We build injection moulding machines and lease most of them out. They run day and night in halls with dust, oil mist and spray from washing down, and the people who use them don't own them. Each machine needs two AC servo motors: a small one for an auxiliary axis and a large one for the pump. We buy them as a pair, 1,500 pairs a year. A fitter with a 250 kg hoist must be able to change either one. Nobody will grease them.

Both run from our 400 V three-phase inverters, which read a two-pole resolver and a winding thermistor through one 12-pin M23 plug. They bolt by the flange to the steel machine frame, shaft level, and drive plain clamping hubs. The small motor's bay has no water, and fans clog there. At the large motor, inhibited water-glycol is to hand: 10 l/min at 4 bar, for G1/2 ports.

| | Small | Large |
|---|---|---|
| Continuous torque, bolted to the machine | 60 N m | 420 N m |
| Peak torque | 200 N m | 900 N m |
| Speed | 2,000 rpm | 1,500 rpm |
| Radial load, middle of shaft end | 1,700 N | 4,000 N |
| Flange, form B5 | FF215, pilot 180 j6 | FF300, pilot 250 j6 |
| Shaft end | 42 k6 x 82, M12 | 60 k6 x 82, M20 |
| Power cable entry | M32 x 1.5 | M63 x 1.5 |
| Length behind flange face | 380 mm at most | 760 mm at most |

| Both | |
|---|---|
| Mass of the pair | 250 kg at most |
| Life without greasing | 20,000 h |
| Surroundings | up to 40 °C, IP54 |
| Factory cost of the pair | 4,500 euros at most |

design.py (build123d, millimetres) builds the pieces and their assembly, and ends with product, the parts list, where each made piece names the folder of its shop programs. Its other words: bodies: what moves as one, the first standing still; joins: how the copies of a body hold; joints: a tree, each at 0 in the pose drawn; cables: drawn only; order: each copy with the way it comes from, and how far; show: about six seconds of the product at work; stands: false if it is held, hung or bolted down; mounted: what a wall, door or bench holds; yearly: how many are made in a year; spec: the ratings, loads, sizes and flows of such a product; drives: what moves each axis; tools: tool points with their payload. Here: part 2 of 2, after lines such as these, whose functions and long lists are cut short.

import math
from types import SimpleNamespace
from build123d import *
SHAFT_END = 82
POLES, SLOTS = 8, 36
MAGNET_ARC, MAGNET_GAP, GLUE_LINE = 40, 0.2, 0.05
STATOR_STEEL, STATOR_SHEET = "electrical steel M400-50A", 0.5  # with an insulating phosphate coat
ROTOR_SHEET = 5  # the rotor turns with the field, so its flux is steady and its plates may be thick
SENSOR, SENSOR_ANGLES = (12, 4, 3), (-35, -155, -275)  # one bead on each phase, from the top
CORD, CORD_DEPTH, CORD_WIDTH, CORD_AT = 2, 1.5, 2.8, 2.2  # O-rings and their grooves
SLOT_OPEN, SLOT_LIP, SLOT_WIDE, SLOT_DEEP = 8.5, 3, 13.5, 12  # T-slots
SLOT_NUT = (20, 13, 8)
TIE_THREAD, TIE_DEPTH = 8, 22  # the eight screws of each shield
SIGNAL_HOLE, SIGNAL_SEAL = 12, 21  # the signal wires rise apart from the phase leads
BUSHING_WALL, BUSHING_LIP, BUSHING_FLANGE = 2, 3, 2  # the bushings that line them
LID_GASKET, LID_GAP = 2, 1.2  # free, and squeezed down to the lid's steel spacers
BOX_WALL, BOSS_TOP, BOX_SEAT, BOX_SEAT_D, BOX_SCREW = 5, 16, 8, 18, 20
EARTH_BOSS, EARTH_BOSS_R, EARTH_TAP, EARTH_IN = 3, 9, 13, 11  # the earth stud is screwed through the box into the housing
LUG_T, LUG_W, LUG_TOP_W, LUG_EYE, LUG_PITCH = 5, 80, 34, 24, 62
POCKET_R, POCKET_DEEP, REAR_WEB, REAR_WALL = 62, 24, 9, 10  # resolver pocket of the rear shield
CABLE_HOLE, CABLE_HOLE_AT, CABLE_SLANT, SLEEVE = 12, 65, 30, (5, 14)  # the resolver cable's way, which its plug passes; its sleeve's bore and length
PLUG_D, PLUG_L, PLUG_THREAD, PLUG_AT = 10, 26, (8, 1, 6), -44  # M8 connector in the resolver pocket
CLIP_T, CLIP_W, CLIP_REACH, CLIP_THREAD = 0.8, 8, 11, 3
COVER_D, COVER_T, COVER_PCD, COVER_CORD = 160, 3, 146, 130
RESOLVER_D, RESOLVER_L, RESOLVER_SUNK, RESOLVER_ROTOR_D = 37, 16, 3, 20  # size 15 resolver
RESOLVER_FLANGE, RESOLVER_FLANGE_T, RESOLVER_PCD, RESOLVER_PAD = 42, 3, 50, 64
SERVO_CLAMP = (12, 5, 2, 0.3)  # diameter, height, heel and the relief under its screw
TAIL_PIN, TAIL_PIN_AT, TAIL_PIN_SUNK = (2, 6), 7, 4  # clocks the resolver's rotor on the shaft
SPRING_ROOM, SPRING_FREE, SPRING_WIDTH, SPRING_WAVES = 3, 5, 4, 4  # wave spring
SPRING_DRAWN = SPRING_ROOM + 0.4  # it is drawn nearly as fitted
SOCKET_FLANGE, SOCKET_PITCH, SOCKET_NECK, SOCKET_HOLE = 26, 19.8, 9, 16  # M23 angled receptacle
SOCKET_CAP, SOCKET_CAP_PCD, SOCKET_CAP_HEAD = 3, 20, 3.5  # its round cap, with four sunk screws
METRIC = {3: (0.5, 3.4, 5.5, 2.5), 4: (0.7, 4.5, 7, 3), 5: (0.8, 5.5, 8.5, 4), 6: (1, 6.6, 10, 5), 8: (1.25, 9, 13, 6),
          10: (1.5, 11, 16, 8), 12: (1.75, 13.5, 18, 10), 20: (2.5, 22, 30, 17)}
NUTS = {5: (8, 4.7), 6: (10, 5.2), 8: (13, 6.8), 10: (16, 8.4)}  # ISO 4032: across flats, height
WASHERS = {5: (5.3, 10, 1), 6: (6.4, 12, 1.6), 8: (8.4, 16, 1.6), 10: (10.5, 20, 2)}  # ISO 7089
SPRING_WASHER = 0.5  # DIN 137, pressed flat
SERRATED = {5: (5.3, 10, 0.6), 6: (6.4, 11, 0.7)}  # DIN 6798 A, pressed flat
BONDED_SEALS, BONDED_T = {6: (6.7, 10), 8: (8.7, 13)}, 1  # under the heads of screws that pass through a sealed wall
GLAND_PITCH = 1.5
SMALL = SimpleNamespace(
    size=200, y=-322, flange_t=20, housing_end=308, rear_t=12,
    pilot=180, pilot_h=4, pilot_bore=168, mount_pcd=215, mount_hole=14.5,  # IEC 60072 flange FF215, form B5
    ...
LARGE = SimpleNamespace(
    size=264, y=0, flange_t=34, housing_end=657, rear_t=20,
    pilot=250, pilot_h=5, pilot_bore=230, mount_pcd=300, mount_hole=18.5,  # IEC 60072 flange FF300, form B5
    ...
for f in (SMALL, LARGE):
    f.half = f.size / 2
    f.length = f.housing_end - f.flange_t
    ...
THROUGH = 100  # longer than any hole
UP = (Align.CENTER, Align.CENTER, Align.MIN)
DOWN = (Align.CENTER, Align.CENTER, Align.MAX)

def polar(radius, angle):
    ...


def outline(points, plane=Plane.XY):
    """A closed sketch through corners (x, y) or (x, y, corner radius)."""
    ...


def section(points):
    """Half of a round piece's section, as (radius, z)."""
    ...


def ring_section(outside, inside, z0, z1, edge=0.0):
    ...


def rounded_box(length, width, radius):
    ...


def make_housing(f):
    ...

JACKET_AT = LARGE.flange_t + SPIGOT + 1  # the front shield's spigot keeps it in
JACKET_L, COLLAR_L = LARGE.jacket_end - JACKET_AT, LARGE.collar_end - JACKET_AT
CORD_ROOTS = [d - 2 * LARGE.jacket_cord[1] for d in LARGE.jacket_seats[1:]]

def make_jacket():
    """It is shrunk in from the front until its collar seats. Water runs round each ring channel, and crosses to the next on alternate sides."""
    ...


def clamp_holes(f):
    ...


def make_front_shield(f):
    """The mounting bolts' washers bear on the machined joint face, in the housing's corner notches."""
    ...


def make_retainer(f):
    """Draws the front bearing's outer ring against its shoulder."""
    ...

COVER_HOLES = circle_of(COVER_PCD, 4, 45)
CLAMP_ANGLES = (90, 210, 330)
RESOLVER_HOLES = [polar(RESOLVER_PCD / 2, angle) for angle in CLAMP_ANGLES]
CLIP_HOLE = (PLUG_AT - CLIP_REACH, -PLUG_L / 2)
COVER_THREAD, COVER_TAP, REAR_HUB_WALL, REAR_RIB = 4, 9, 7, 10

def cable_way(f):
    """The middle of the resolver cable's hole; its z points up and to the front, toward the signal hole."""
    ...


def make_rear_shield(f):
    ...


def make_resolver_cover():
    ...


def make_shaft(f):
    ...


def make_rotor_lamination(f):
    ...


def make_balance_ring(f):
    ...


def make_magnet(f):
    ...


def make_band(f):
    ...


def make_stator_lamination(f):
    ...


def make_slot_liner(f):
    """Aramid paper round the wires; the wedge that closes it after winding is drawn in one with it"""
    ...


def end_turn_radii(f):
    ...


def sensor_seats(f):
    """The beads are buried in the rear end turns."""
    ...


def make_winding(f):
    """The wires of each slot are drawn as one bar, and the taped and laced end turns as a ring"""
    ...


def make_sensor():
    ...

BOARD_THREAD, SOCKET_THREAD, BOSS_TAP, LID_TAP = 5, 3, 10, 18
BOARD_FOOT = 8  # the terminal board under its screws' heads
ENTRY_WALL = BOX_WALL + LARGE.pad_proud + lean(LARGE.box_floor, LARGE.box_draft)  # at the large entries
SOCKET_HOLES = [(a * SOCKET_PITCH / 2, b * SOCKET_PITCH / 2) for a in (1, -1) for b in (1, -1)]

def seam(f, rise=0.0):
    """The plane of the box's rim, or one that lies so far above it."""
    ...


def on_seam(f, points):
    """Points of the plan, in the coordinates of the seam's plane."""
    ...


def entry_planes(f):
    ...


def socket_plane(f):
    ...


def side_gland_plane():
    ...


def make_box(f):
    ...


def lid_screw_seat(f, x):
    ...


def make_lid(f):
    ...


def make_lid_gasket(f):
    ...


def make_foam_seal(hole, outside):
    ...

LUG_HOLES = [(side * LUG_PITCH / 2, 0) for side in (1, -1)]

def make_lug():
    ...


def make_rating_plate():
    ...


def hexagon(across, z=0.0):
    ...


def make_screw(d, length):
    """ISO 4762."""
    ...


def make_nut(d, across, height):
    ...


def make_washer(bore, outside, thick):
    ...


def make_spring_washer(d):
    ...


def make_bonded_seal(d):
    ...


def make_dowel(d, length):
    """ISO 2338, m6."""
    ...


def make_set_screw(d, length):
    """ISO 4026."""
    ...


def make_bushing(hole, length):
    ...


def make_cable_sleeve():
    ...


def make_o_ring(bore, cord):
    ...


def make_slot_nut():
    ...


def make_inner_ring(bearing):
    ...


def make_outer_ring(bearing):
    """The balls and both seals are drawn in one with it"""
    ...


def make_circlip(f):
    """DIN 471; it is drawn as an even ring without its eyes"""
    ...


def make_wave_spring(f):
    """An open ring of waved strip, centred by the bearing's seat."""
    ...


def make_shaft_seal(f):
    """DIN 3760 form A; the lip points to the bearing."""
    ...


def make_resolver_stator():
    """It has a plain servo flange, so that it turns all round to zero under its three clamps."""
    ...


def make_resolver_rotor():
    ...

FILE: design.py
def make_servo_clamp():
    """It bridges from its heel, at +x, to its lip on the resolver's flange, and its screw pulls between them."""
    d, height, heel, relief = SERVO_CLAMP
    step, ahead = (RESOLVER_FLANGE - RESOLVER_PCD) / 2 + 0.5, (Align.MAX, Align.CENTER, Align.MIN)
    with BuildPart() as clamp:
        Cylinder(d / 2, height, align=UP)
        for x, depth in ((step, RESOLVER_FLANGE_T), (d / 2 - heel, relief)):
            with Locations((x, 0)):
                Box(d, d, depth, align=ahead, mode=Mode.SUBTRACT)
        Hole(METRIC[COVER_THREAD][1] / 2)
    return clamp.part


def make_plug(male):
    """One half of an M8 circular connector, with its mouth at z = 0; its contacts and their key are left out"""
    r, (thread, _, length) = PLUG_D / 2, PLUG_THREAD
    mouth = [(0, -length), (thread / 2, -length), (thread / 2, 0)] if male else [(0, length + 1), (thread / 2, length + 1), (thread / 2, 0)]
    with BuildPart() as plug:
        revolve(section([*mouth, (r, 0), (r, 0.75 * PLUG_L), (0.6 * r, PLUG_L), (0, PLUG_L)]), Axis.Z)
    return plug.part


def make_plug_clip():
    """A P-clip about the y axis, with its tab toward -x."""
    r = PLUG_D / 2
    with BuildPart() as clip:
        with BuildSketch(Plane.XZ):
            with Locations((0, r + CLIP_T)):
                Circle(r + CLIP_T)
                Circle(r, mode=Mode.SUBTRACT)
            Rectangle(CLIP_REACH + CLIP_THREAD, CLIP_T - 0.02, align=(Align.MAX, Align.MIN))
        extrude(amount=CLIP_W / 2, both=True)
        with Locations((-CLIP_REACH, 0)):
            Hole(METRIC[CLIP_THREAD][1] / 2)
    return clip.part


def make_terminal_stud(f):
    """Its hexagon head is moulded into the board, whose top is at z = 0."""
    sunk = f.board[2] / 2
    with BuildPart() as stud:
        extrude(hexagon(NUTS[f.stud][0], -sunk), 0.5 * f.stud)
        with Locations((0, 0, -sunk)):
            Cylinder(f.stud / 2, sunk + f.stud_length, align=UP)
    return stud.part


def make_terminal_board(f):
    length, width, height = f.board
    with BuildPart() as board:
        extrude(outline(rounded_box(length, width, 4)), height)
        with Locations(*[(0, y, height) for _, y in f.studs]):
            add(make_terminal_stud(f), mode=Mode.SUBTRACT)
        with Locations(*[(0, side * f.stud_pitch / 2, height) for side in (1, -1)]):  # barriers between the phases
            Box(length, 0.4 * f.stud, f.stud_length, align=UP)
        with Locations(*[(0, y, height) for _, y in f.board_screws]):
            CounterBoreHole(METRIC[BOARD_THREAD][1] / 2, 5, height - BOARD_FOOT)
    return board.part


def make_cable_lug(f):
    """A tubular crimp lug; its barrel points along +x."""
    d, barrel = f.stud, f.lead_d / 2 + 0.3
    with BuildPart() as lug:
        with BuildSketch():
            Circle(1.1 * d)
            Rectangle(2.2 * d, 1.6 * barrel, align=(Align.MIN, Align.CENTER))
            Circle(WASHERS[d][0] / 2, mode=Mode.SUBTRACT)
        extrude(amount=d / 4)
        with Locations(Location((1.8 * d, 0, barrel + 0.1), (0, 90, 0))):
            Cylinder(barrel, 2.2 * d, align=UP)
    return lug.part


def make_blank_plug(thread, head, length, key=None):
    """It has a slot, or a hexagon socket for a key."""
    with BuildPart() as plug:
        revolve(section([(0, -length), (thread / 2, -length), (thread / 2, 0), (head / 2, 0), (head / 2, 4, 2), (0, 4)]), Axis.Z)
        if key:
            extrude(hexagon(key, 4), -8, mode=Mode.SUBTRACT)
        else:
            with Locations((0, 0, 4)):
                Box(2.5, head / 2, 4, mode=Mode.SUBTRACT)
    return plug.part


def make_gland(thread, across, length, bore, thread_length):
    """A metric cable gland: hexagon body, neck and domed cap nut."""
    r = across / 2
    with BuildPart() as gland:
        extrude(hexagon(across), 0.14 * length)
        extrude(hexagon(across, 0.55 * length), 0.25 * length)
        revolve(section([(0, -thread_length), (thread / 2, -thread_length), (thread / 2, 0.05 * length), (0.94 * r, 0.05 * length), (0.94 * r, 0.5 * length),
                         (0.98 * r, 0.5 * length), (0.98 * r, length, 0.13 * length), (0, length)]), Axis.Z)
        revolve(section([(0, -thread_length), (1.11 * r, -thread_length), (1.11 * r, length), (0, length)]), Axis.Z, mode=Mode.INTERSECT)
        Hole(bore / 2)
    return gland.part


def make_socket_flange():
    with BuildPart() as flange:
        extrude(outline(rounded_box(SOCKET_FLANGE, SOCKET_FLANGE, 3)), 3)
        Cylinder(10.5, SOCKET_NECK, align=UP)
        Hole(8, THROUGH)
        with Locations(*SOCKET_HOLES):
            Hole(METRIC[SOCKET_THREAD][1] / 2, THROUGH)
    return flange.part


def make_socket():
    """An angled M23 receptacle, mouth along +x; it is sold swivelling on its flange, and drawn screwed into it"""
    with BuildPart() as socket:
        revolve(section([(0, -8), (8, -8), (8, 0), (11, 0), (13.5, 3), (13.5, 30, 1), (0, 30)]), Axis.Z)
        revolve(ring_section(28, 26, 30 - SOCKET_CAP - 0.5, 30 - SOCKET_CAP), Axis.Z, mode=Mode.SUBTRACT)  # the cap's seam
        with Locations((0, 0, 30)), PolarLocations(SOCKET_CAP_PCD / 2, 4, 45):  # its screws' heads
            Cylinder(SOCKET_CAP_HEAD / 2, 0.6, align=DOWN, mode=Mode.SUBTRACT)
            Cylinder(SOCKET_CAP_HEAD / 4, 2, align=DOWN, mode=Mode.SUBTRACT)
        with Locations(Location((0, 0, 14), (0, 90, 0))):
            Cylinder(10.5, 28, align=UP)
            with Locations((0, 0, 26)):
                Cylinder(11.5, 14, align=UP)  # M23 x 1
            with Locations((0, 0, 28)):
                Cylinder(9.5, 12, align=UP, mode=Mode.SUBTRACT)
    return socket.part


def make_water_fitting():
    """A straight G1/2 coupling with its sealing ring."""
    r = LARGE.port_thread[0] / 2
    with BuildPart() as fitting:
        revolve(section([(6, -10), (r, -10), (r, 0), (16, 0), (16, 3), (13, 3), (13, 22, 2), (7, 22), (7, 6), (6, 5)]), Axis.Z)
        extrude(hexagon(27, 3), 9)
        Hole(6)
    return fitting.part


# ---- Places ----
def axial(f, station, x=0.0, y=0.0, turn=0.0):
    """On the motor's axis at a station, or x across and y above it."""
    return Location((station, f.y, f.half)) * Plane.YZ.location * Location((x, y, 0), (0, 0, turn))


def from_front(f, station, x, y):
    return axial(f, station, x, y) * Rotation(180, 0, 0)


def in_box(f, x=0.0, y=0.0, z=0.0):
    return Location((f.box_at + x, f.y + y, f.size + z))


def on_side(f, side, station, height, out=0.0):
    """On the near (-1) or far (1) side of the housing, with z outward and y up."""
    return Plane((station, f.y + side * (f.half + out), f.half + height), x_dir=(-side, 0, 0), z_dir=(0, side, 0)).location


def lug_screws(f, out):
    return [on_side(f, side, f.lug_at + x, f.t_slots[-1], out) for side in (-1, 1) for x, _ in LUG_HOLES]


def slot_nuts(f):
    return lug_screws(f, -SLOT_LIP) + [in_box(f, x, y, -SLOT_LIP) for x, y in f.floor_holes]


def stacked(z, *layers):
    """The heights at which the layers on a stud begin, by their kind."""
    heights = {}
    for kind, thick in layers:
        heights.setdefault(kind, []).append(z)
        z += thick
    return heights


def on_studs(f, kind):
    """The winding's lug is locked between two brass nuts, and the supply's goes under the third: no contact pressure passes through the board."""
    nut, washer = ("nut", NUTS[f.stud][1]), ("washer", WASHERS[f.stud][2])
    heights = stacked(f.stud_seat, nut, ("lug", f.stud / 4), washer, nut, washer, ("spring", SPRING_WASHER), nut)
    return [in_box(f, x, y, z) for z in heights[kind] for x, y in f.studs]


def lug_turns(f):
    """The winding's lugs point at the lead hole."""
    return [(0 if f.lead_way > 0 else 180) - f.lead_way * k * f.lug_splay for k in (-1, 0, 1)]


def cable_lugs(f):
    return [place * Rotation(0, 0, turn) for place, turn in zip(on_studs(f, "lug"), lug_turns(f))]


def on_earth(f, kind):
    """The first nut bonds the box to the housing for good; the supply's earth lug goes under the second."""
    d = f.earth_screw[0]
    nut = ("nut", NUTS[d][1])
    heights = stacked(f.earth_top, ("seal", BONDED_T), nut, ("washer", WASHERS[d][2]), ("spring", SPRING_WASHER), nut)
    return [in_box(f, *f.earth, z) for z in heights[kind]]


def on_lid(f, rise=0.0):
    return [in_box(f, x, y, lid_screw_seat(f, x) + rise) for x, y in f.lid_holes]


def lid_spacers(f):
    return [in_box(f) * seam(f).location * Location(place) for place in on_seam(f, f.lid_holes)]


def sheet_count(f, thickness):
    return round(f.stack / thickness)


def sheets(f, thickness):
    return [axial(f, f.stack_at + k * thickness) for k in range(sheet_count(f, thickness))]


def in_pocket(f, x=0.0, y=0.0, z=0.0, turn=0.0):
    """So far behind the resolver's pad; the pocket's floor is at z = -1."""
    return axial(f, f.housing_end + f.floor + z, x, y, turn)


def plug_place(f, way):
    """The mouths of the mated connector; its halves point up (1) and down (-1)."""
    return in_pocket(f, PLUG_AT, 0, PLUG_D / 2 + CLIP_T - 1) * Rotation(-90 * way, 0, 0)


def magnets(f):
    return [axial(f, f.stack_at + k * f.tile, turn=360 * pole / POLES - MAGNET_ARC / 2) for pole in range(POLES) for k in range(f.tiles)]


def spigot_cords(f):
    return [axial(f, f.flange_t + CORD_AT + CORD_WIDTH / 2), axial(f, f.housing_end - CORD_AT - CORD_WIDTH / 2)]


def lock_nut_place(k):
    """Inside the large box's front wall, behind an entry."""
    f = LARGE
    return in_box(f) * entry_planes(f)[k].location * Location((0, 0, -ENTRY_WALL)) * Rotation(180, 0, 30)


S, L = SMALL, LARGE
BOTH = (S, L)

if __name__ == "__main__":
    stator_200, stator_264, rotor_200, rotor_264 = *map(make_stator_lamination, BOTH), *map(make_rotor_lamination, BOTH)
    liner_200, liner_264, magnet_200, magnet_264 = *map(make_slot_liner, BOTH), *map(make_magnet, BOTH)
    ring_200, ring_264, cable_lug_200, cable_lug_264 = *map(make_balance_ring, BOTH), *map(make_cable_lug, BOTH)
    lug, plate, cover, slot_nut, servo_clamp = make_lug(), make_rating_plate(), make_resolver_cover(), make_slot_nut(), make_servo_clamp()
    resolver_stator, resolver_rotor, socket, sensor = make_resolver_stator(), make_resolver_rotor(), make_socket(), make_sensor()
    screw = {size: make_screw(*size) for size in ((3, 8), (4, 10), (4, 12), (5, 12), (5, 16), (5, 30), (6, 25), (6, 40), (8, 16), (8, 20), (8, 25), (8, 30), (8, 40), (8, 60))}
    nut, washer = {d: make_nut(d, *NUTS[d]) for d in NUTS}, {d: make_washer(*WASHERS[d]) for d in WASHERS}
    assembly = Compound(children=[
        axial(L, L.flange_t) * make_housing(L),  # Housing 264-1
        axial(L, JACKET_AT) * make_jacket(),  # Cooling jacket-1
        axial(L, 0) * make_front_shield(L),  # Front shield 264-1
        axial(L, L.housing_end) * make_rear_shield(L),  # Rear shield 264-1
        axial(L, L.hub_end) * make_retainer(L),  # Bearing retainer 264-1
        in_box(L) * make_box(L),  # Terminal box 264-1
        in_box(L) * make_lid(L),  # Lid 264-1
        in_box(L) * seam(L, (LID_GAP - LID_GASKET) / 2).location * make_lid_gasket(L),  # Lid gasket 264-1
        axial(L, 0) * make_shaft(L),  # Shaft 264-1
        *[place * stator_264 for place in sheets(L, STATOR_SHEET)],  # Stator lamination 264
        *[axial(L, L.stack_at, turn=360 * k / SLOTS) * liner_264 for k in range(SLOTS)],  # Slot liner 264
        axial(L, L.stack_at) * make_winding(L),  # Winding 264-1
        *[place * rotor_264 for place in sheets(L, ROTOR_SHEET)],  # Rotor lamination 264
        *[axial(L, at) * ring_264 for at in (L.stack_at - L.ring_t, L.stack_end)],  # Balance ring 264
        *[place * magnet_264 for place in magnets(L)],  # Magnet 264
        axial(L, L.stack_at) * make_band(L),  # Rotor band 264-1
        axial(L, L.bearing_at) * make_inner_ring(L.front_bearing),  # Front bearing inner 264-1
        axial(L, L.bearing_at) * make_outer_ring(L.front_bearing),  # Front bearing outer 264-1
        axial(L, L.rear_bearing_at) * make_inner_ring(L.rear_bearing),  # Rear bearing inner 264-1
        axial(L, L.rear_bearing_at) * make_outer_ring(L.rear_bearing),  # Rear bearing outer 264-1
        axial(L, L.bearing_at - L.circlip[1]) * make_circlip(L),  # Circlip 264-1
        axial(L, L.housing_end + L.seat_floor - (SPRING_ROOM + SPRING_DRAWN) / 2) * make_wave_spring(L),  # Wave spring 264-1
        axial(L, L.rear_bearing_at + L.rear_bearing[3] / 2) * make_o_ring(L.rear_bearing[2], CORD),  # Bearing O-ring 264-1
        axial(L, L.seal_at) * make_shaft_seal(L),  # Shaft seal 264-1
        *[place * make_o_ring(L.bore - 2 * CORD_DEPTH, CORD) for place in spigot_cords(L)],  # Shield O-ring 264
        axial(L, L.jacket_cords[0]) * make_o_ring(CORD_ROOTS[0], L.jacket_cord[0]),  # Jacket O-ring-1
        axial(L, L.jacket_cords[1]) * make_o_ring(CORD_ROOTS[1], L.jacket_cord[0]),  # Rear jacket O-ring-1
        *[on_side(L, -1, at, 0) * make_water_fitting() for at in L.ports],  # Water fitting
        *[from_front(L, L.tie_sink[1], x, y) * screw[8, 40] for x, y in L.tie_holes],  # Front screw 264
        *[axial(L, L.housing_end + L.ear_t, x, y) * screw[8, 30] for x, y in L.tie_holes],  # Rear screw 264
        *[from_front(L, L.clamp_seat, x, y) * make_bonded_seal(L.clamp_thread) for x, y in clamp_holes(L)],  # Retainer screw seal 264
        *[from_front(L, L.clamp_seat - BONDED_T, x, y) * screw[L.clamp_thread, L.clamp_length] for x, y in clamp_holes(L)],  # Retainer screw 264
        *[place * make_washer(*L.lid_spacer, LID_GAP) for place in lid_spacers(L)],  # Lid spacer 264
        *[place * make_washer(*SERRATED[L.lid_thread]) for place in on_lid(L)],  # Lid washer 264
        *[place * screw[L.lid_thread, L.lid_screw] for place in on_lid(L, SERRATED[L.lid_thread][2])],  # Lid screw 264
        in_box(L, *L.ways[0][0], -L.land_depth) * make_foam_seal(L.lead_hole, L.lead_seal),  # Lead seal 264-1
        in_box(L, *L.ways[0][0], L.lead_top) * make_bushing(L.lead_hole, L.bushing),  # Lead bushing 264-1
        in_box(L, *L.ways[1][0], L.lead_top) * make_bushing(SIGNAL_HOLE, L.bushing),  # Signal bushing 264-1
        in_box(L, *L.earth, L.earth_screw[1] - EARTH_IN) * make_set_screw(*L.earth_screw),  # Earth screw 264-1
        *[place * make_bonded_seal(L.earth_screw[0]) for place in on_earth(L, "seal")],  # Earth seal 264
        *[place * nut[L.earth_screw[0]] for place in on_earth(L, "nut")],  # Earth nut 264
        *[place * washer[L.earth_screw[0]] for place in on_earth(L, "washer")],  # Earth washer 264
        *[place * make_spring_washer(L.earth_screw[0]) for place in on_earth(L, "spring")],  # Earth spring washer 264
        in_box(L, L.board_at, 0, BOSS_TOP) * make_terminal_board(L),  # Terminal board 264-1
        *[in_box(L, x, y, L.stud_seat) * make_terminal_stud(L) for x, y in L.studs],  # Terminal stud 264
        *[place * cable_lug_264 for place in cable_lugs(L)],  # Cable lug 264
        *[place * washer[L.stud] for place in on_studs(L, "washer")],  # Terminal washer 264
        *[place * make_spring_washer(L.stud) for place in on_studs(L, "spring")],  # Terminal spring washer 264
        *[place * nut[L.stud] for place in on_studs(L, "nut")],  # Terminal nut 264
        in_box(L) * entry_planes(L)[0].location * Rotation(0, 0, 15) * make_gland(*L.entries[0][2:], 56, 52, 15),  # Power gland-1
        lock_nut_place(0) * make_nut(L.entries[0][2], 70, 6),  # Lock nut M63-1
        in_box(L) * entry_planes(L)[1].location * make_blank_plug(*L.entries[1][2:], 14, key=14),  # Blank plug M40-1
        lock_nut_place(1) * make_nut(L.entries[1][2], 46, 5),  # Lock nut M40-1
        in_box(L) * side_gland_plane().location * make_gland(L.side_gland[2], 22, 24, 10, 7),  # Auxiliary gland-1
        axial(S, S.flange_t) * make_housing(S),  # Housing 200-1
        axial(S, 0) * make_front_shield(S),  # Front shield 200-1
        axial(S, S.housing_end) * make_rear_shield(S),  # Rear shield 200-1
        axial(S, S.hub_end) * make_retainer(S),  # Bearing retainer 200-1
        in_box(S) * make_box(S),  # Terminal box 200-1
        in_box(S) * make_lid(S),  # Lid 200-1
        in_box(S) * seam(S, (LID_GAP - LID_GASKET) / 2).location * make_lid_gasket(S),  # Lid gasket 200-1
        axial(S, 0) * make_shaft(S),  # Shaft 200-1
        *[place * stator_200 for place in sheets(S, STATOR_SHEET)],  # Stator lamination 200
        *[axial(S, S.stack_at, turn=360 * k / SLOTS) * liner_200 for k in range(SLOTS)],  # Slot liner 200
        axial(S, S.stack_at) * make_winding(S),  # Winding 200-1
        *[place * rotor_200 for place in sheets(S, ROTOR_SHEET)],  # Rotor lamination 200
        *[axial(S, at) * ring_200 for at in (S.stack_at - S.ring_t, S.stack_end)],  # Balance ring 200
        *[place * magnet_200 for place in magnets(S)],  # Magnet 200
        axial(S, S.stack_at) * make_band(S),  # Rotor band 200-1
        axial(S, S.bearing_at) * make_inner_ring(S.front_bearing),  # Front bearing inner 200-1
        axial(S, S.bearing_at) * make_outer_ring(S.front_bearing),  # Front bearing outer 200-1
        axial(S, S.rear_bearing_at) * make_inner_ring(S.rear_bearing),  # Rear bearing inner 200-1
        axial(S, S.rear_bearing_at) * make_outer_ring(S.rear_bearing),  # Rear bearing outer 200-1
        axial(S, S.bearing_at - S.circlip[1]) * make_circlip(S),  # Circlip 200-1
        axial(S, S.housing_end + S.seat_floor - (SPRING_ROOM + SPRING_DRAWN) / 2) * make_wave_spring(S),  # Wave spring 200-1
        axial(S, S.rear_bearing_at + S.rear_bearing[3] / 2) * make_o_ring(S.rear_bearing[2], CORD),  # Bearing O-ring 200-1
        axial(S, S.seal_at) * make_shaft_seal(S),  # Shaft seal 200-1
        *[place * make_o_ring(S.bore - 2 * CORD_DEPTH, CORD) for place in spigot_cords(S)],  # Shield O-ring 200
        *[from_front(S, S.tie_sink[1], x, y) * screw[8, 30] for x, y in S.tie_holes],  # Front screw 200
        *[axial(S, S.housing_end + S.ear_t, x, y) * screw[8, 25] for x, y in S.tie_holes],  # Rear screw 200
        *[from_front(S, S.clamp_seat, x, y) * make_bonded_seal(S.clamp_thread) for x, y in clamp_holes(S)],  # Retainer screw seal 200
        *[from_front(S, S.clamp_seat - BONDED_T, x, y) * screw[S.clamp_thread, S.clamp_length] for x, y in clamp_holes(S)],  # Retainer screw 200
        *[place * make_washer(*S.lid_spacer, LID_GAP) for place in lid_spacers(S)],  # Lid spacer 200
        *[place * make_washer(*SERRATED[S.lid_thread]) for place in on_lid(S)],  # Lid washer 200
        *[place * screw[S.lid_thread, S.lid_screw] for place in on_lid(S, SERRATED[S.lid_thread][2])],  # Lid screw 200
        in_box(S, *S.ways[0][0], -S.land_depth) * make_foam_seal(S.lead_hole, S.lead_seal),  # Lead seal 200-1
        in_box(S, *S.ways[0][0], S.lead_top) * make_bushing(S.lead_hole, S.bushing),  # Lead bushing 200-1
        in_box(S, *S.ways[1][0], S.lead_top) * make_bushing(SIGNAL_HOLE, S.bushing),  # Signal bushing 200-1
        in_box(S, *S.earth, S.earth_screw[1] - EARTH_IN) * make_set_screw(*S.earth_screw),  # Earth screw 200-1
        *[place * make_bonded_seal(S.earth_screw[0]) for place in on_earth(S, "seal")],  # Earth seal 200
        *[place * nut[S.earth_screw[0]] for place in on_earth(S, "nut")],  # Earth nut 200
        *[place * washer[S.earth_screw[0]] for place in on_earth(S, "washer")],  # Earth washer 200
        *[place * make_spring_washer(S.earth_screw[0]) for place in on_earth(S, "spring")],  # Earth spring washer 200
        in_box(S, S.board_at, 0, BOSS_TOP) * make_terminal_board(S),  # Terminal board 200-1
        *[in_box(S, x, y, S.stud_seat) * make_terminal_stud(S) for x, y in S.studs],  # Terminal stud 200
        *[place * cable_lug_200 for place in cable_lugs(S)],  # Cable lug 200
        *[place * washer[S.stud] for place in on_studs(S, "washer")],  # Terminal washer 200
        *[place * make_spring_washer(S.stud) for place in on_studs(S, "spring")],  # Terminal spring washer 200
        *[place * nut[S.stud] for place in on_studs(S, "nut")],  # Terminal nut 200
        in_box(S) * entry_planes(S)[0].location * make_blank_plug(*S.entries[0][2:], 7),  # Blank plug M32-1
        in_box(S) * entry_planes(S)[1].location * make_blank_plug(*S.entries[1][2:], 7),  # Blank plug M16-1
        *[on_side(f, side, f.lug_at, f.t_slots[-1]) * lug for f in BOTH for side in (-1, 1)],  # Lifting lug
        *[place * screw[8, 16] for f in BOTH for place in lug_screws(f, LUG_T)],  # Lug screw
        *[place * slot_nut for f in BOTH for place in slot_nuts(f)],  # Slot nut
        *[on_side(f, -1, f.plate_at, 0, -f.land_depth) * plate for f in BOTH],  # Rating plate
        *[in_box(f, *f.ways[1][0], -f.land_depth) * make_foam_seal(SIGNAL_HOLE, SIGNAL_SEAL) for f in BOTH],  # Signal seal
        *[in_box(f, x, y, BOSS_TOP + BOARD_FOOT) * screw[5, 16] for f in BOTH for x, y in f.board_screws],  # Board screw
        *[in_box(f, x, y, BOX_SEAT) * make_bonded_seal(TIE_THREAD) for f in BOTH for x, y in f.floor_holes],  # Box screw seal
        *[in_box(f, x, y, BOX_SEAT + BONDED_T) * screw[TIE_THREAD, BOX_SCREW] for f in BOTH for x, y in f.floor_holes],  # Box screw
        *[axial(f, f.housing_end) * cable_way(f).location * make_cable_sleeve() for f in BOTH],  # Cable sleeve
        *[in_box(f) * socket_plane(f).location * make_socket_flange() for f in BOTH],  # Socket flange
        *[in_box(f) * socket_plane(f).offset(SOCKET_NECK).location * socket for f in BOTH],  # Signal socket
        *[in_box(f) * socket_plane(f).location * Location((x, y, 3)) * screw[3, 8] for f in BOTH for x, y in SOCKET_HOLES],  # Socket screw
        *[axial(f, f.stack_at) * seat * sensor for f in BOTH for seat in sensor_seats(f)],  # Winding sensor
        *[in_pocket(f) * resolver_stator for f in BOTH],  # Resolver stator
        *[axial(f, f.tail_at) * resolver_rotor for f in BOTH],  # Resolver rotor
        *[in_pocket(f, *hole, turn=angle) * servo_clamp for f in BOTH for hole, angle in zip(RESOLVER_HOLES, CLAMP_ANGLES)],  # Resolver clamp
        *[in_pocket(f, *hole, SERVO_CLAMP[1]) * screw[4, 12] for f in BOTH for hole in RESOLVER_HOLES],  # Resolver screw
        *[plug_place(f, -1) * make_plug(male=True) for f in BOTH],  # Resolver plug
        *[plug_place(f, 1) * make_plug(male=False) for f in BOTH],  # Resolver jack
        *[in_pocket(f, PLUG_AT, CLIP_HOLE[1], -1) * make_plug_clip() for f in BOTH],  # Plug clip
        *[in_pocket(f, *CLIP_HOLE, CLIP_T - 1) * screw[CLIP_THREAD, 8] for f in BOTH],  # Clip screw
        *[axial(f, f.tail_at - TAIL_PIN_SUNK, TAIL_PIN_AT) * make_dowel(*TAIL_PIN) for f in BOTH],  # Tail pin
        *[axial(f, f.tail_at + RESOLVER_L) * make_washer(5.3, 15, 1.2) for f in BOTH],  # Tail washer
        *[axial(f, f.tail_at + RESOLVER_L + 1.2) * screw[5, 12] for f in BOTH],  # Tail screw
        *[axial(f, f.housing_end + f.rear_t - COVER_T - CORD_DEPTH / 2) * make_o_ring(COVER_CORD, CORD) for f in BOTH],  # Cover O-ring
        *[axial(f, f.housing_end + f.rear_t - COVER_T) * cover for f in BOTH],  # Resolver cover
        *[axial(f, f.housing_end + f.rear_t, x, y) * screw[4, 10] for f in BOTH for x, y in COVER_HOLES],  # Cover screw
    ])


# ---- The product ----
def made(folder, material, finish):
    return {"folder": folder, "material": material, "finish": finish}


def bought(name, material, finish, grams=None, **more):
    return {"bought": name, "material": material, "finish": finish, **({"grams": grams} if grams else {}), **more}


def thread(male, d, pitch, z0, z1, x=0.0, y=0.0):
    return {"male": male, "d": d, "pitch": pitch, "from": [x, y, z0], "to": [x, y, z1]}


def cap_screw(d, length, finish="blackened steel"):
    return {"bought": f"ISO4762 M{d}x{length}", "finish": finish}


def o_ring(bore, cord, rubber):
    return {"bought": f"ORING {bore:g}x{cord:g}", "material": f"rubber {rubber}"}


def bushing(hole, length):
    return bought(f"flanged cable bushing {hole} x {hole - 2 * BUSHING_WALL} x {length}, silicone", "silicone", "#a5482f rubber")


def bonded_seal(d):
    return bought(f"bonded seal {BONDED_SEALS[d][0]} x {BONDED_SEALS[d][1]} x {BONDED_T}, steel washer with an FKM lip", "steel", "zinc steel")


def copies(piece, count, first=1):
    return [f"{piece}-{k}" for k in range(first, first + count)]


def share(piece, f, count=1):
    """This motor's copies of a piece that both motors have."""
    return copies(piece, count, 1 + BOTH.index(f) * count)


def own(piece, f, count=1):
    return copies(f"{piece} {f.size}", count)


PAINT, CASTING, NICKEL = "#393537 paint", "aluminium A356", "nickel"
BEARING_GRAMS = {"6309": 830, "6208": 370, "6313": 2100, "6210": 460}


def frame_pieces(f):
    n, seat, shaft = f.size, f.rear_bearing[2], f.front_bearing[1]
    board = f"motor terminal board, three M{f.stud} brass studs, 690 V"
    magnet_grams = round(7.5e-3 * math.radians(MAGNET_ARC) * (f.rotor_d - f.magnet_t) / 2 * f.magnet_t * f.tile)
    pieces = {
        "Housing": made(f"housing_{n}", "aluminium 6063-T6", PAINT),
        "Front shield": made(f"front_shield_{n}", CASTING, "aluminium" if f is S else "#55514f paint"),
        "Rear shield": made(f"rear_shield_{n}", CASTING, PAINT),
        "Bearing retainer": made(f"retainer_{n}", "steel C45", "blackened steel"),
        "Terminal box": made(f"box_{n}", CASTING, PAINT),
        "Lid": made(f"lid_{n}", CASTING, PAINT),
        "Lid gasket": made(f"lid_gasket_{n}", "foam", "black rubber"),  # closed-cell EPDM
        "Shaft": made(f"shaft_{n}", "alloy steel 42CrMo4", "steel"),
        "Stator lamination": made(f"stator_lamination_{n}", STATOR_STEEL, "steel"),
        "Rotor lamination": made(f"rotor_lamination_{n}", "steel DC01", "steel"),
        "Balance ring": made(f"balance_ring_{n}", "stainless steel 304", "steel"),  # not magnetic, and it stays tight on a hot shaft
        "Lead seal": made(f"lead_seal_{n}", "foam", "black rubber"),  # closed-cell EPDM
        "Slot liner": bought(f"aramid paper slot liner with wedge, class H, {f.stack + 6} long", "card", "#e6d9a8 plastic"),
        # only the wire is bought: the maker winds, laces and impregnates it
        "Winding": bought("enamelled copper wire, class H, wound as a three-phase 8-pole star stator winding, 400 V", "copper", "copper", f.copper),
        "Magnet": bought(f"NdFeB N38UH arc magnet {f.magnet_t} x {f.tile:g}, nickel plated", "neodymium", NICKEL, magnet_grams),
        "Rotor band": bought("epoxy glass banding tape", "glass fibre", "#c9c27a plastic"),
        "Circlip": bought(f"circlip DIN 471 {shaft} x {f.circlip[1]}", "spring steel", "blackened steel", flexible=True),
        "Wave spring": bought(f"wave spring washer for a bearing of {seat}, strip {SPRING_WIDTH} x {f.spring_strip}, {SPRING_FREE} high when free, {f.preload} N at {SPRING_ROOM}",
                              "spring steel", "blackened steel", flexible=True),
        "Shaft seal": bought(f"radial shaft seal DIN 3760 {shaft} x {f.seal[0]} x {f.seal[1]} FKM", "rubber FKM", "#4a3526 rubber"),
        "Shield O-ring": o_ring(f.bore - 2 * CORD_DEPTH, CORD, "FKM" if f is S else "NBR"),
        "Bearing O-ring": o_ring(seat, CORD, "FKM"),
        "Front screw": cap_screw(TIE_THREAD, f.tie_screws[0], "zinc steel"),
        "Rear screw": cap_screw(TIE_THREAD, f.tie_screws[1]),
        "Retainer screw": cap_screw(f.clamp_thread, f.clamp_length),
        "Lid screw": cap_screw(f.lid_thread, f.lid_screw, "zinc steel"),
        "Lid washer": bought(f"serrated lock washer DIN 6798 A {SERRATED[f.lid_thread][0]}", "spring steel", "zinc steel"),
        "Lid spacer": bought(f"steel spacer washer {f.lid_spacer[0]} x {f.lid_spacer[1]} x {LID_GAP}", "steel", "zinc steel"),
        "Retainer screw seal": bonded_seal(f.clamp_thread),
        "Lead bushing": bushing(f.lead_hole, f.bushing),
        "Signal bushing": bushing(SIGNAL_HOLE, f.bushing),
        "Earth seal": bonded_seal(f.earth_screw[0]),
        "Earth nut": {"bought": f"ISO4032 M{f.earth_screw[0]}", "finish": "zinc steel"},
        "Earth washer": {"bought": f"ISO7089 M{f.earth_screw[0]}"},
        "Earth spring washer": {"bought": f"DIN137 M{f.earth_screw[0]}"},
        "Earth screw": {"bought": f"ISO4026 M{f.earth_screw[0]}x{f.earth_screw[1]}", "finish": "zinc steel"},
        "Terminal board": bought(board, "bakelite", "#d8d2c0 plastic"),
        "Terminal stud": bought(board, "brass", "brass", threads=[thread(True, f.stud, METRIC[f.stud][0], f.stud_length, 0)]),
        "Cable lug": bought(f"tubular cable lug {6 if f is S else 35} mm2 M{f.stud}", "copper", "tin"),
        "Terminal washer": {"bought": f"ISO7089 M{f.stud}"},
        "Terminal spring washer": {"bought": f"DIN137 M{f.stud}"},
        "Terminal nut": {"bought": f"ISO4032 M{f.stud}", "finish": "brass"},
    }
    for place, (number, bore, outside, width) in (("Front", f.front_bearing), ("Rear", f.rear_bearing)):
        for ring, part in (("inner", 0.3), ("outer", 0.7)):
            pieces[f"{place} bearing {ring}"] = bought(f"ball bearing {number}-2RZ/C3 {bore} x {outside} x {width}, high-temperature polyurea grease",
                                                       "bearing steel 100Cr6", "steel", round(part * BEARING_GRAMS[number]))
    return {f"{name} {n}": piece for name, piece in pieces.items()}


def rotor_copies(f):
    return [*own("Shaft", f), *own("Rotor lamination", f, sheet_count(f, ROTOR_SHEET)), *own("Balance ring", f, 2), *own("Magnet", f, POLES * f.tiles),
            *own("Rotor band", f), *own("Front bearing inner", f), *own("Rear bearing inner", f), *own("Circlip", f),
            *share("Tail pin", f), *share("Resolver rotor", f), *share("Tail washer", f), *share("Tail screw", f)]

def frame_joins(f):
    (shaft,), (housing,), (winding,), (band,) = own("Shaft", f), own("Housing", f), own("Winding", f), own("Rotor band", f)
    stator, core = own("Stator lamination", f, sheet_count(f, STATOR_SHEET)), own("Rotor lamination", f, sheet_count(f, ROTOR_SHEET))
    tiles = own("Magnet", f, POLES * f.tiles)
    # the stator's sheets are glued to one stack under a press
    joins = [[sheet, following, "glue"] for sheet, following in zip(stator, stator[1:])]
    joins += [[sheet, housing if f is S else "Cooling jacket-1", "press"] for sheet in stator]
    joins += [[part, shaft, "press"] for part in (*core, *own("Balance ring", f, 2), *own("Front bearing inner", f), *own("Rear bearing inner", f), *share("Tail pin", f))]
    joins += [[*own(part, f), *own("Terminal box", f), "press"] for part in ("Lead bushing", "Signal bushing")]
    joins += [[*share("Cable sleeve", f), *own("Rear shield", f), "press"], [*share("Plug clip", f), *share("Resolver plug", f), "clamp"]]
    joins += [[tile, core[int((k % f.tiles + 0.5) * f.tile / ROTOR_SHEET)], "glue"] for k, tile in enumerate(tiles)]
    joins += [[part, winding, "glue"] for part in (*own("Slot liner", f, SLOTS), *share("Winding sensor", f, 3))]  # by the impregnating resin
    joins += [[part, housing, "glue"] for part in (*share("Rating plate", f), *own("Lead seal", f), *share("Signal seal", f))]  # these are self-adhesive
    return joins + [[band, tiles[0], "glue"], [own("Slot liner", f)[0], stator[0], "glue"],
                    [*own("Circlip", f), shaft, "snap"], [*own("Shaft seal", f), *own("Front shield", f), "press"]]


FRONT, REAR, ABOVE, BELOW, NEAR, FAR = [-1, 0, 0], [1, 0, 0], [0, 0, 1], [0, 0, -1], [0, -1, 0], [0, 1, 0]


def put(names, way=None, travel=40):
    return {"put": names, "from": list(way), "travel": travel} if way else {"put": names}


def frame_order(f):
    """The nuts on the studs have spring washers and the lid's screws serrated ones; all other screws but the earth stud go in with threadlocker.

    The signal harness is dropped through the signal hole while the rear is open, and its jack is drawn through the rear shield as that goes on;
    the slit sleeve follows it, and the contacts at its other end click into the signal socket.
    """
    n, long = f.size, f.housing_end + 100
    stator, core = own("Stator lamination", f, sheet_count(f, STATOR_SHEET)), own("Rotor lamination", f, sheet_count(f, ROTOR_SHEET))
    tiles, rings, cords = own("Magnet", f, POLES * f.tiles), own("Balance ring", f, 2), own("Shield O-ring", f, 2)
    lugs, lug_bolts, socket_way = share("Lifting lug", f, 2), share("Lug screw", f, 4), socket_plane(f).z_dir
    entry_way, nuts, earth_nuts = entry_planes(f)[0].z_dir, share("Slot nut", f, 8), own("Earth nut", f, 2)
    stud_nuts, stud_washers = own("Terminal nut", f, 9), own("Terminal washer", f, 6)
    rise, run = polar(1, CABLE_SLANT)
    steps = [{"group": f"stator {n}", "steps": [
        put(stator[:1]), *[put([sheet], REAR, 1) for sheet in stator[1:]], put(own("Slot liner", f, SLOTS), REAR, f.stack + 10),
        {"put": own("Winding", f), "in_place": "wound"}, put(share("Winding sensor", f, 3), REAR)]}]
    # the hot housing, or the hot jacket, is dropped over the cold stator until its shoulder seats
    if f is S:
        steps += [{"group": "shell 200", "steps": [put([f"@stator {n}"]), put(own("Housing", f), FRONT, f.length)]}]
    else:  # the jacket has cooled when its O-rings go on, and the housing is warmed to 120 C only
        steps += [{"group": "jacket", "steps": [put([f"@stator {n}"]), put(["Cooling jacket-1"], FRONT, JACKET_L),
                                                put(["Jacket O-ring-1"], REAR, JACKET_L), put(["Rear jacket O-ring-1"], REAR, 70)]},
                  {"group": "shell 264", "steps": [put(["@jacket"]), put(own("Housing", f), REAR, f.length)]}]
    steps += [
        {"group": f"core {n}", "steps": [put(core[:1]), *[put([plate], REAR, 6) for plate in core[1:]]]},
        {"group": f"front shield {n}", "steps": [put(own("Front shield", f)), put(own("Shaft seal", f), FRONT if f is S else REAR, 70), put(cords[:1], REAR, 50)]},
        {"group": f"rotor {n}", "steps": [
            put(own("Shaft", f)), put(share("Tail pin", f), REAR, 20), *[put([part], REAR, f.housing_end - f.stack_at + 30) for part in (rings[0], f"@core {n}", rings[1])],
            *[put(tiles[k * f.tiles + first:(k + 1) * f.tiles:2], (0, *polar(1, 360 * k / POLES)), 8) for k in range(POLES) for first in (0, 1)],
            {"put": own("Rotor band", f), "in_place": "wound"}, put(own("Bearing retainer", f), FRONT, 170),
            put(own("Front bearing inner", f) + own("Front bearing outer", f), FRONT, 160), put(own("Circlip", f), FRONT, 120),
            put(own("Rear bearing inner", f) + own("Rear bearing outer", f), REAR, 60),
            put([f"@front shield {n}"], FRONT, 160), *[put(own(part, f, f.clamp_screws), FRONT, 80) for part in ("Retainer screw seal", "Retainer screw")]]},
        {"group": f"rear shield {n}", "steps": [put(own("Rear shield", f)), put(cords[1:], FRONT, 60), put(own("Wave spring", f), FRONT), put(own("Bearing O-ring", f), FRONT)]},
        {"group": f"plug {n}", "steps": [put(share("Resolver plug", f)), put(share("Plug clip", f), BELOW), put(share("Resolver jack", f), ABOVE)]},
        put([f"@shell {n}"], ABOVE, 20),
        put([nuts[k] for k in (1, 3, 4, 5)], FRONT, f.box_at), put([nuts[k] for k in (0, 2, 6, 7)], REAR, f.length),
        put([f"@rotor {n}"], FRONT, long), put(own("Front screw", f, 8), FRONT, 60),
        put([f"@rear shield {n}"], REAR, 80), put(own("Rear screw", f, 8), REAR, 60),
        {"put": share("Cable sleeve", f), "path": [[2 * SLEEVE[1] * run, 0, -2 * SLEEVE[1] * rise], [POCKET_DEEP, 0, 0]]},
        put(share("Resolver rotor", f), REAR), put(share("Tail washer", f), REAR), put(share("Tail screw", f), REAR),
        put(share("Resolver stator", f), REAR), put(share("Resolver clamp", f, 3), REAR), put(share("Resolver screw", f, 3), REAR),
        put([f"@plug {n}"], REAR), put(share("Clip screw", f), REAR),
        put(share("Cover O-ring", f), REAR), put(share("Resolver cover", f), REAR), put(share("Cover screw", f, 4), REAR),
        put(own("Lead seal", f) + share("Signal seal", f), ABOVE), put(own("Terminal box", f), ABOVE), put(own("Lead bushing", f) + own("Signal bushing", f), ABOVE, f.lid_top),
        *[put(share(part, f, 4), ABOVE, f.lid_top) for part in ("Box screw seal", "Box screw")],
        put(own("Terminal board", f) + own("Terminal stud", f, 3), ABOVE, f.lid_top), put(share("Board screw", f, 2), ABOVE, f.lid_top),
        *[put(layer, ABOVE, f.lid_top) for layer in (
            stud_nuts[:3], own("Cable lug", f, 3), stud_washers[:3], stud_nuts[3:6], stud_washers[3:], own("Terminal spring washer", f, 3), stud_nuts[6:],
            own("Earth screw", f), own("Earth seal", f), earth_nuts[:1], own("Earth washer", f), own("Earth spring washer", f), earth_nuts[1:])],
        put(share("Socket flange", f), socket_way, 20), put(share("Socket screw", f, 4), socket_way, 20), put(share("Signal socket", f), socket_way, 20)]
    if f is L:
        steps += [put(["Power gland-1", "Blank plug M40-1"], entry_way, 25), {"put": ["Lock nut M63-1", "Lock nut M40-1"], "path": [list(-10 * entry_way), [0, 0, 130]]},
                  put(["Auxiliary gland-1"], side_gland_plane().z_dir, 20), put(copies("Water fitting", 2), NEAR, 20)]
    else:
        steps += [put(["Blank plug M32-1", "Blank plug M16-1"], entry_way, 20)]
    return steps + [
        put(own("Lid gasket", f), ABOVE), put(own("Lid spacer", f, 4), seam(f).z_dir), put(own("Lid", f), ABOVE),
        *[put(own(part, f, 4), ABOVE, f.lid_top) for part in ("Lid washer", "Lid screw")],
        put(lugs[:1], NEAR, 20), put(lug_bolts[:2], NEAR, 25), put(lugs[1:], FAR, 20), put(lug_bolts[2:], FAR, 25), put(share("Rating plate", f), NEAR, 20)]


def frame_cables(f):
    def at(station, across, height, *way):
        return ["stators", [station, f.y + across, f.half + height], list(way)]

    def boxed(x, y, z, *way):
        return at(f.box_at + x, y, f.half + z, *way)

    def up_the_bushing(x, y):
        return [boxed(x, y, z, 0, 0, 1) for z in (f.lead_top - f.bushing, f.lead_top + BUSHING_FLANGE)]

    cables, (hole, _), (signal, aside) = [], f.ways[0][0], f.ways[1][0]
    lug_height, triangle = f.lug_seat + f.lead_d / 2 + 0.4, (f.lead_d + 0.3) / math.sqrt(3)
    # the three leads lie in a triangle in the bushing, and each arches over into its lug
    for (x, y), turn, colour, k in zip(f.studs, lug_turns(f), ("red", "black", "blue"), (-1, 0, 1)):
        along, across = polar(triangle, 120 * k)
        along, (dx, dy) = hole - f.lead_way * along, polar(1, turn)
        end = (x + 4 * f.stud * dx, y + 4 * f.stud * dy)
        reach = math.dist(end, (along, across))
        cables.append({"d": f.lead_d, "finish": f"{colour} rubber", "through": [
            boxed(along, across, end_turn_radii(f)[1] - 4 - f.half, 0, 0, 1), boxed(along, across, max(f.lead_top + BUSHING_FLANGE, lug_height - reach), 0, 0, 1),
            boxed(*end, lug_height, -dx, -dy, 0)]})
    side, (x, z), wall = f.socket_side, f.socket, socket_plane(f).origin.Y + f.socket_side * (SOCKET_NECK - 8)

    def to_the_socket(shift):
        """In the large box the way runs along the near wall, clear of the board."""
        by_the_wall = [boxed(signal + shift - 25, side * 55, 40 + shift, -1, 2 * side, 0), boxed(x + 50, side * 98, z + shift, -1, 0, 0)] if f is L else []
        return [*up_the_bushing(signal + shift, aside), *by_the_wall, boxed(x + shift, wall - side * 4, z, 0, side, 0), boxed(x + shift, wall, z, 0, side, 0)]

    way, pocket, plug_z = cable_way(f), f.housing_end + f.floor, PLUG_D / 2 + CLIP_T - 1
    sleeve_ends = [way.offset(end * SLEEVE[1] / 2).origin for end in (-1, 1)]
    cables.append({"d": 4, "finish": "grey rubber", "through": [
        at(pocket + 9, 0, -RESOLVER_D / 2, 0, 0, -1), at(pocket + 7, PLUG_AT / 2, PLUG_AT, 0, -1, 0), at(pocket + plug_z, PLUG_AT, -PLUG_L, 0, 0, 1)]})
    cables.append({"d": 4, "finish": "grey rubber", "through": [
        at(pocket + plug_z, PLUG_AT, PLUG_L, 0, 0, 1), at(pocket + 12, PLUG_AT / 2 - 4, 42, 0, 1, 0),
        *[at(f.housing_end + end.Z, end.X, end.Y, way.z_dir.Z, 0, way.z_dir.Y) for end in sleeve_ends], *to_the_socket(1.2)]})

    def on_the_coils(angle, turning=-1):
        radius = sum(end_turn_radii(f)) / 2
        return at(f.stack_end + f.end_turn + 1, *polar(radius, 90 + angle), 0, *polar(turning, 180 + angle))

    first, *others = SENSOR_ANGLES
    cables.append({"d": 2, "finish": "white rubber", "through": [on_the_coils(first, 1), *to_the_socket(-2.2)]})
    return cables + [{"d": 2, "finish": "white rubber", "through": [on_the_coils(angle) for angle in range(a, b - 1, -20)]} for a, b in zip(SENSOR_ANGLES, others)]


def entry_thread(d, length):
    return [thread(True, d, GLAND_PITCH, 0, -length)]


RESOLVER = "hollow-shaft resolver, size 15, two poles, 7 V 10 kHz"
product = {
    "name": "Permanent-magnet AC servo motors, 200 and 264 frames",
    "yearly": 1500,
    "pieces": {
        **frame_pieces(L), **frame_pieces(S),
        "Cooling jacket": made("cooling_jacket", "aluminium 6061-T6", "aluminium"),
        "Resolver cover": made("resolver_cover", "aluminium 5052-H32", PAINT),
        "Lifting lug": made("lifting_lug", "mild steel S235", "zinc steel"),
        "Rating plate": made("rating_plate", "PET", "white plastic"),
        "Signal seal": made("signal_seal", "foam", "black rubber"),  # closed-cell EPDM
        "Jacket O-ring": o_ring(CORD_ROOTS[0], L.jacket_cord[0], "EPDM"),
        "Rear jacket O-ring": o_ring(CORD_ROOTS[1], L.jacket_cord[0], "EPDM"),
        "Cover O-ring": o_ring(COVER_CORD, CORD, "FKM"),
        "Water fitting": bought("straight coupling G1/2 with sealing ring", "brass", NICKEL, threads=[thread(True, *L.port_thread, 0, -10)]),
        "Power gland": bought("EMC cable gland M63 x 1.5 with sealing ring", "brass", NICKEL, 420, inside="black rubber", threads=entry_thread(63, 15)),
        "Auxiliary gland": bought("cable gland M16 x 1.5 with sealing ring", "brass", NICKEL, inside="black rubber", threads=entry_thread(16, 7)),
        "Blank plug M40": bought("blank plug M40 x 1.5 with sealing ring", "PA6", PAINT, threads=entry_thread(40, 14)),
        "Blank plug M32": bought("blank plug M32 x 1.5 with sealing ring", "PA6-GF30", PAINT, threads=entry_thread(32, 7)),
        "Blank plug M16": bought("blank plug M16 x 1.5 with sealing ring", "PA6-GF30", PAINT, threads=entry_thread(16, 7)),
        "Lock nut M63": bought("gland lock nut M63 x 1.5", "brass", NICKEL, threads=[thread(False, 63, GLAND_PITCH, 0, 6)]),
        "Lock nut M40": bought("gland lock nut M40 x 1.5", "brass", NICKEL, threads=[thread(False, 40, GLAND_PITCH, 0, 5)]),
        "Signal socket": bought("angled screw-in socket, circular connector M23, 12 pins", "zinc", NICKEL, 65, threads=entry_thread(16, 8)),
        "Socket flange": bought("square mounting flange for an M23 connector, with flat gasket", "zinc", NICKEL, threads=[thread(False, 16, GLAND_PITCH, SOCKET_NECK, 0)]),
        "Slot nut": bought("serrated T-slot nut M8", "steel", "zinc steel", threads=[thread(False, TIE_THREAD, METRIC[TIE_THREAD][0], 0, -SLOT_NUT[2])]),
        "Winding sensor": bought("bead of a PTC thermistor triplet DIN 44082, winding temperature sensor 150 C", "plastic", "white plastic"),
        "Resolver stator": bought(RESOLVER, "steel", "steel", 85),
        "Resolver rotor": bought(RESOLVER, "steel", "steel", 25),
        "Resolver clamp": bought("servo mount clamp for an M4 screw", "steel", "zinc steel"),
        "Resolver plug": bought("circular connector M8, 6 pins, keyed, cable plug, for 125 C", "PA6-GF30", "black plastic", threads=[thread(True, *PLUG_THREAD[:2], 0, -PLUG_THREAD[2])]),
        "Resolver jack": bought("circular connector M8, 6 pins, keyed, cable jack, for 125 C", "PA6-GF30", "black plastic", threads=[thread(False, *PLUG_THREAD[:2], 0, PLUG_THREAD[2] + 1)]),
        "Plug clip": bought(f"P-clip {PLUG_D}", "steel", "zinc steel"),
        "Tail pin": {"bought": f"ISO2338 {TAIL_PIN[0]}x{TAIL_PIN[1]}"},
        "Tail washer": bought("large washer ISO 7093, 5.3 x 15", "steel", "zinc steel"),
        "Cable sleeve": bought(f"slit silicone sleeve {CABLE_HOLE} x {SLEEVE[0]} x {SLEEVE[1]}", "silicone", "#a5482f rubber"),
        "Box screw seal": bonded_seal(TIE_THREAD),
        "Lug screw": cap_screw(8, 16), "Board screw": cap_screw(5, 16), "Box screw": cap_screw(TIE_THREAD, BOX_SCREW),
        "Socket screw": cap_screw(3, 8, "zinc steel"), "Clip screw": cap_screw(CLIP_THREAD, 8), "Resolver screw": cap_screw(4, 12),
        "Tail screw": cap_screw(5, 12), "Cover screw": cap_screw(4, 10),
    },
    "bodies": {"stators": [], **{f"rotor {f.size}": rotor_copies(f) for f in BOTH}},
    "joins": [*frame_joins(L), *frame_joins(S), ["Cooling jacket-1", "Housing 264-1", "press"]],
    "joints": [{"name": f"shaft {f.size}", "type": "hinge", "on": "stators", "moves": f"rotor {f.size}", "at": [0, f.y, f.half], "axis": [1, 0, 0]} for f in BOTH],
    # At 60 N m and 2000 rpm the 200 frame loses about 340 W in copper, 220 in iron and 45 in its non-contact bearings and lip seal. Bolted to its machine it sheds
    # about 7.8 W/K, so at 40 C ambient the housing reaches about 120 C and the winding 140 C. With its flange in free air it holds about 45 N m at that speed.
    "drives": [{"joint": f"shaft {f.size}", "by": [*own("Winding", f), *own("Magnet", f)], "rated": f.rated, "peak": f.peak, "speed": 6 * f.rpm, "brake": False} for f in BOTH],
    # a motor has no payload: this is its rated radial load, at the middle of the shaft end
    "tools": [{"on": own("Shaft", f)[0], "at": [-SHAFT_END / 2, f.y, f.half], "payload_kg": round(f.radial / 9.81)} for f in BOTH],
    # Each motor has its own inverter on 400 V three-phase mains, in a cabinet, with the fuses and the overload limit; its safe torque off is the stop circuit.
    # Power: inverter U, V, W - power entry - terminal studs - three leads - winding, whose star point lies in the end turns.
    #   200 frame: 25 A rated, 85 A peak, leads of 6 mm2. 264 frame: 130 A rated, 290 A peak, leads of 35 mm2. The supply's lugs go under the top nuts,
    #   and their cores have 85 mm or more between entry and lug to fan out.
    # Earth: the supply's earth lug - earth stud - its bare thread in the housing - stator and shields. The box by the stud's first nut on a bare boss;
    #   the lid by four steel spacers between the bare rims, and by its screws' serrated washers.
    # Resolver: 7 V 10 kHz 50 mA from the inverter, sine and cosine back - M23 socket - grey cable of three screened pairs - signal hole - M8 jack and plug.
    # Winding sensors: the inverter's PTC input, 2.5 V - M23 socket - white pair - signal hole - three beads in series. There is no brake, fan or board.
    # The leads are laced to the end turns and put in as the box goes on; their joints with the winding and the socket's pins are left out
    "cables": [*frame_cables(L), *frame_cables(S)],
    "order": [*frame_order(L), *frame_order(S)],
    "show": [{"move": {"shaft 200": 720, "shaft 264": 540}, "seconds": 2.5}, {"move": {"shaft 200": 630, "shaft 264": 630}, "seconds": 1},
             {"move": {"shaft 200": 0, "shaft 264": 0}, "seconds": 2.5}],
    "stands": False, "mounted": ["Front shield 264-1", "Front shield 200-1"],  # each is bolted to its machine by the B5 flange
    "spec": {
        "grams": 215000,
        "volts": 400,
        "mates": [["Front shield 200-1", "PCD 215"], ["Front shield 264-1", "PCD 300"], ["Shaft 200-1", "M12"], ["Shaft 264-1", "M20"]],
        "loads": [{"on": own("Shaft", f)[0], "newtons": f.radial, "way": [0, 0, -1], "at": [-SHAFT_END / 2, f.y, f.half]} for f in BOTH],
        # the coolant is water with inhibited glycol, as aluminium needs, about 10 litres a minute
        "flows": [{"of": "water", "bar": 4, "in": [L.ports[0], -L.half - 18, L.half], "out": [L.ports[1], -L.half - 18, L.half], "bore": 10}],
    },
}
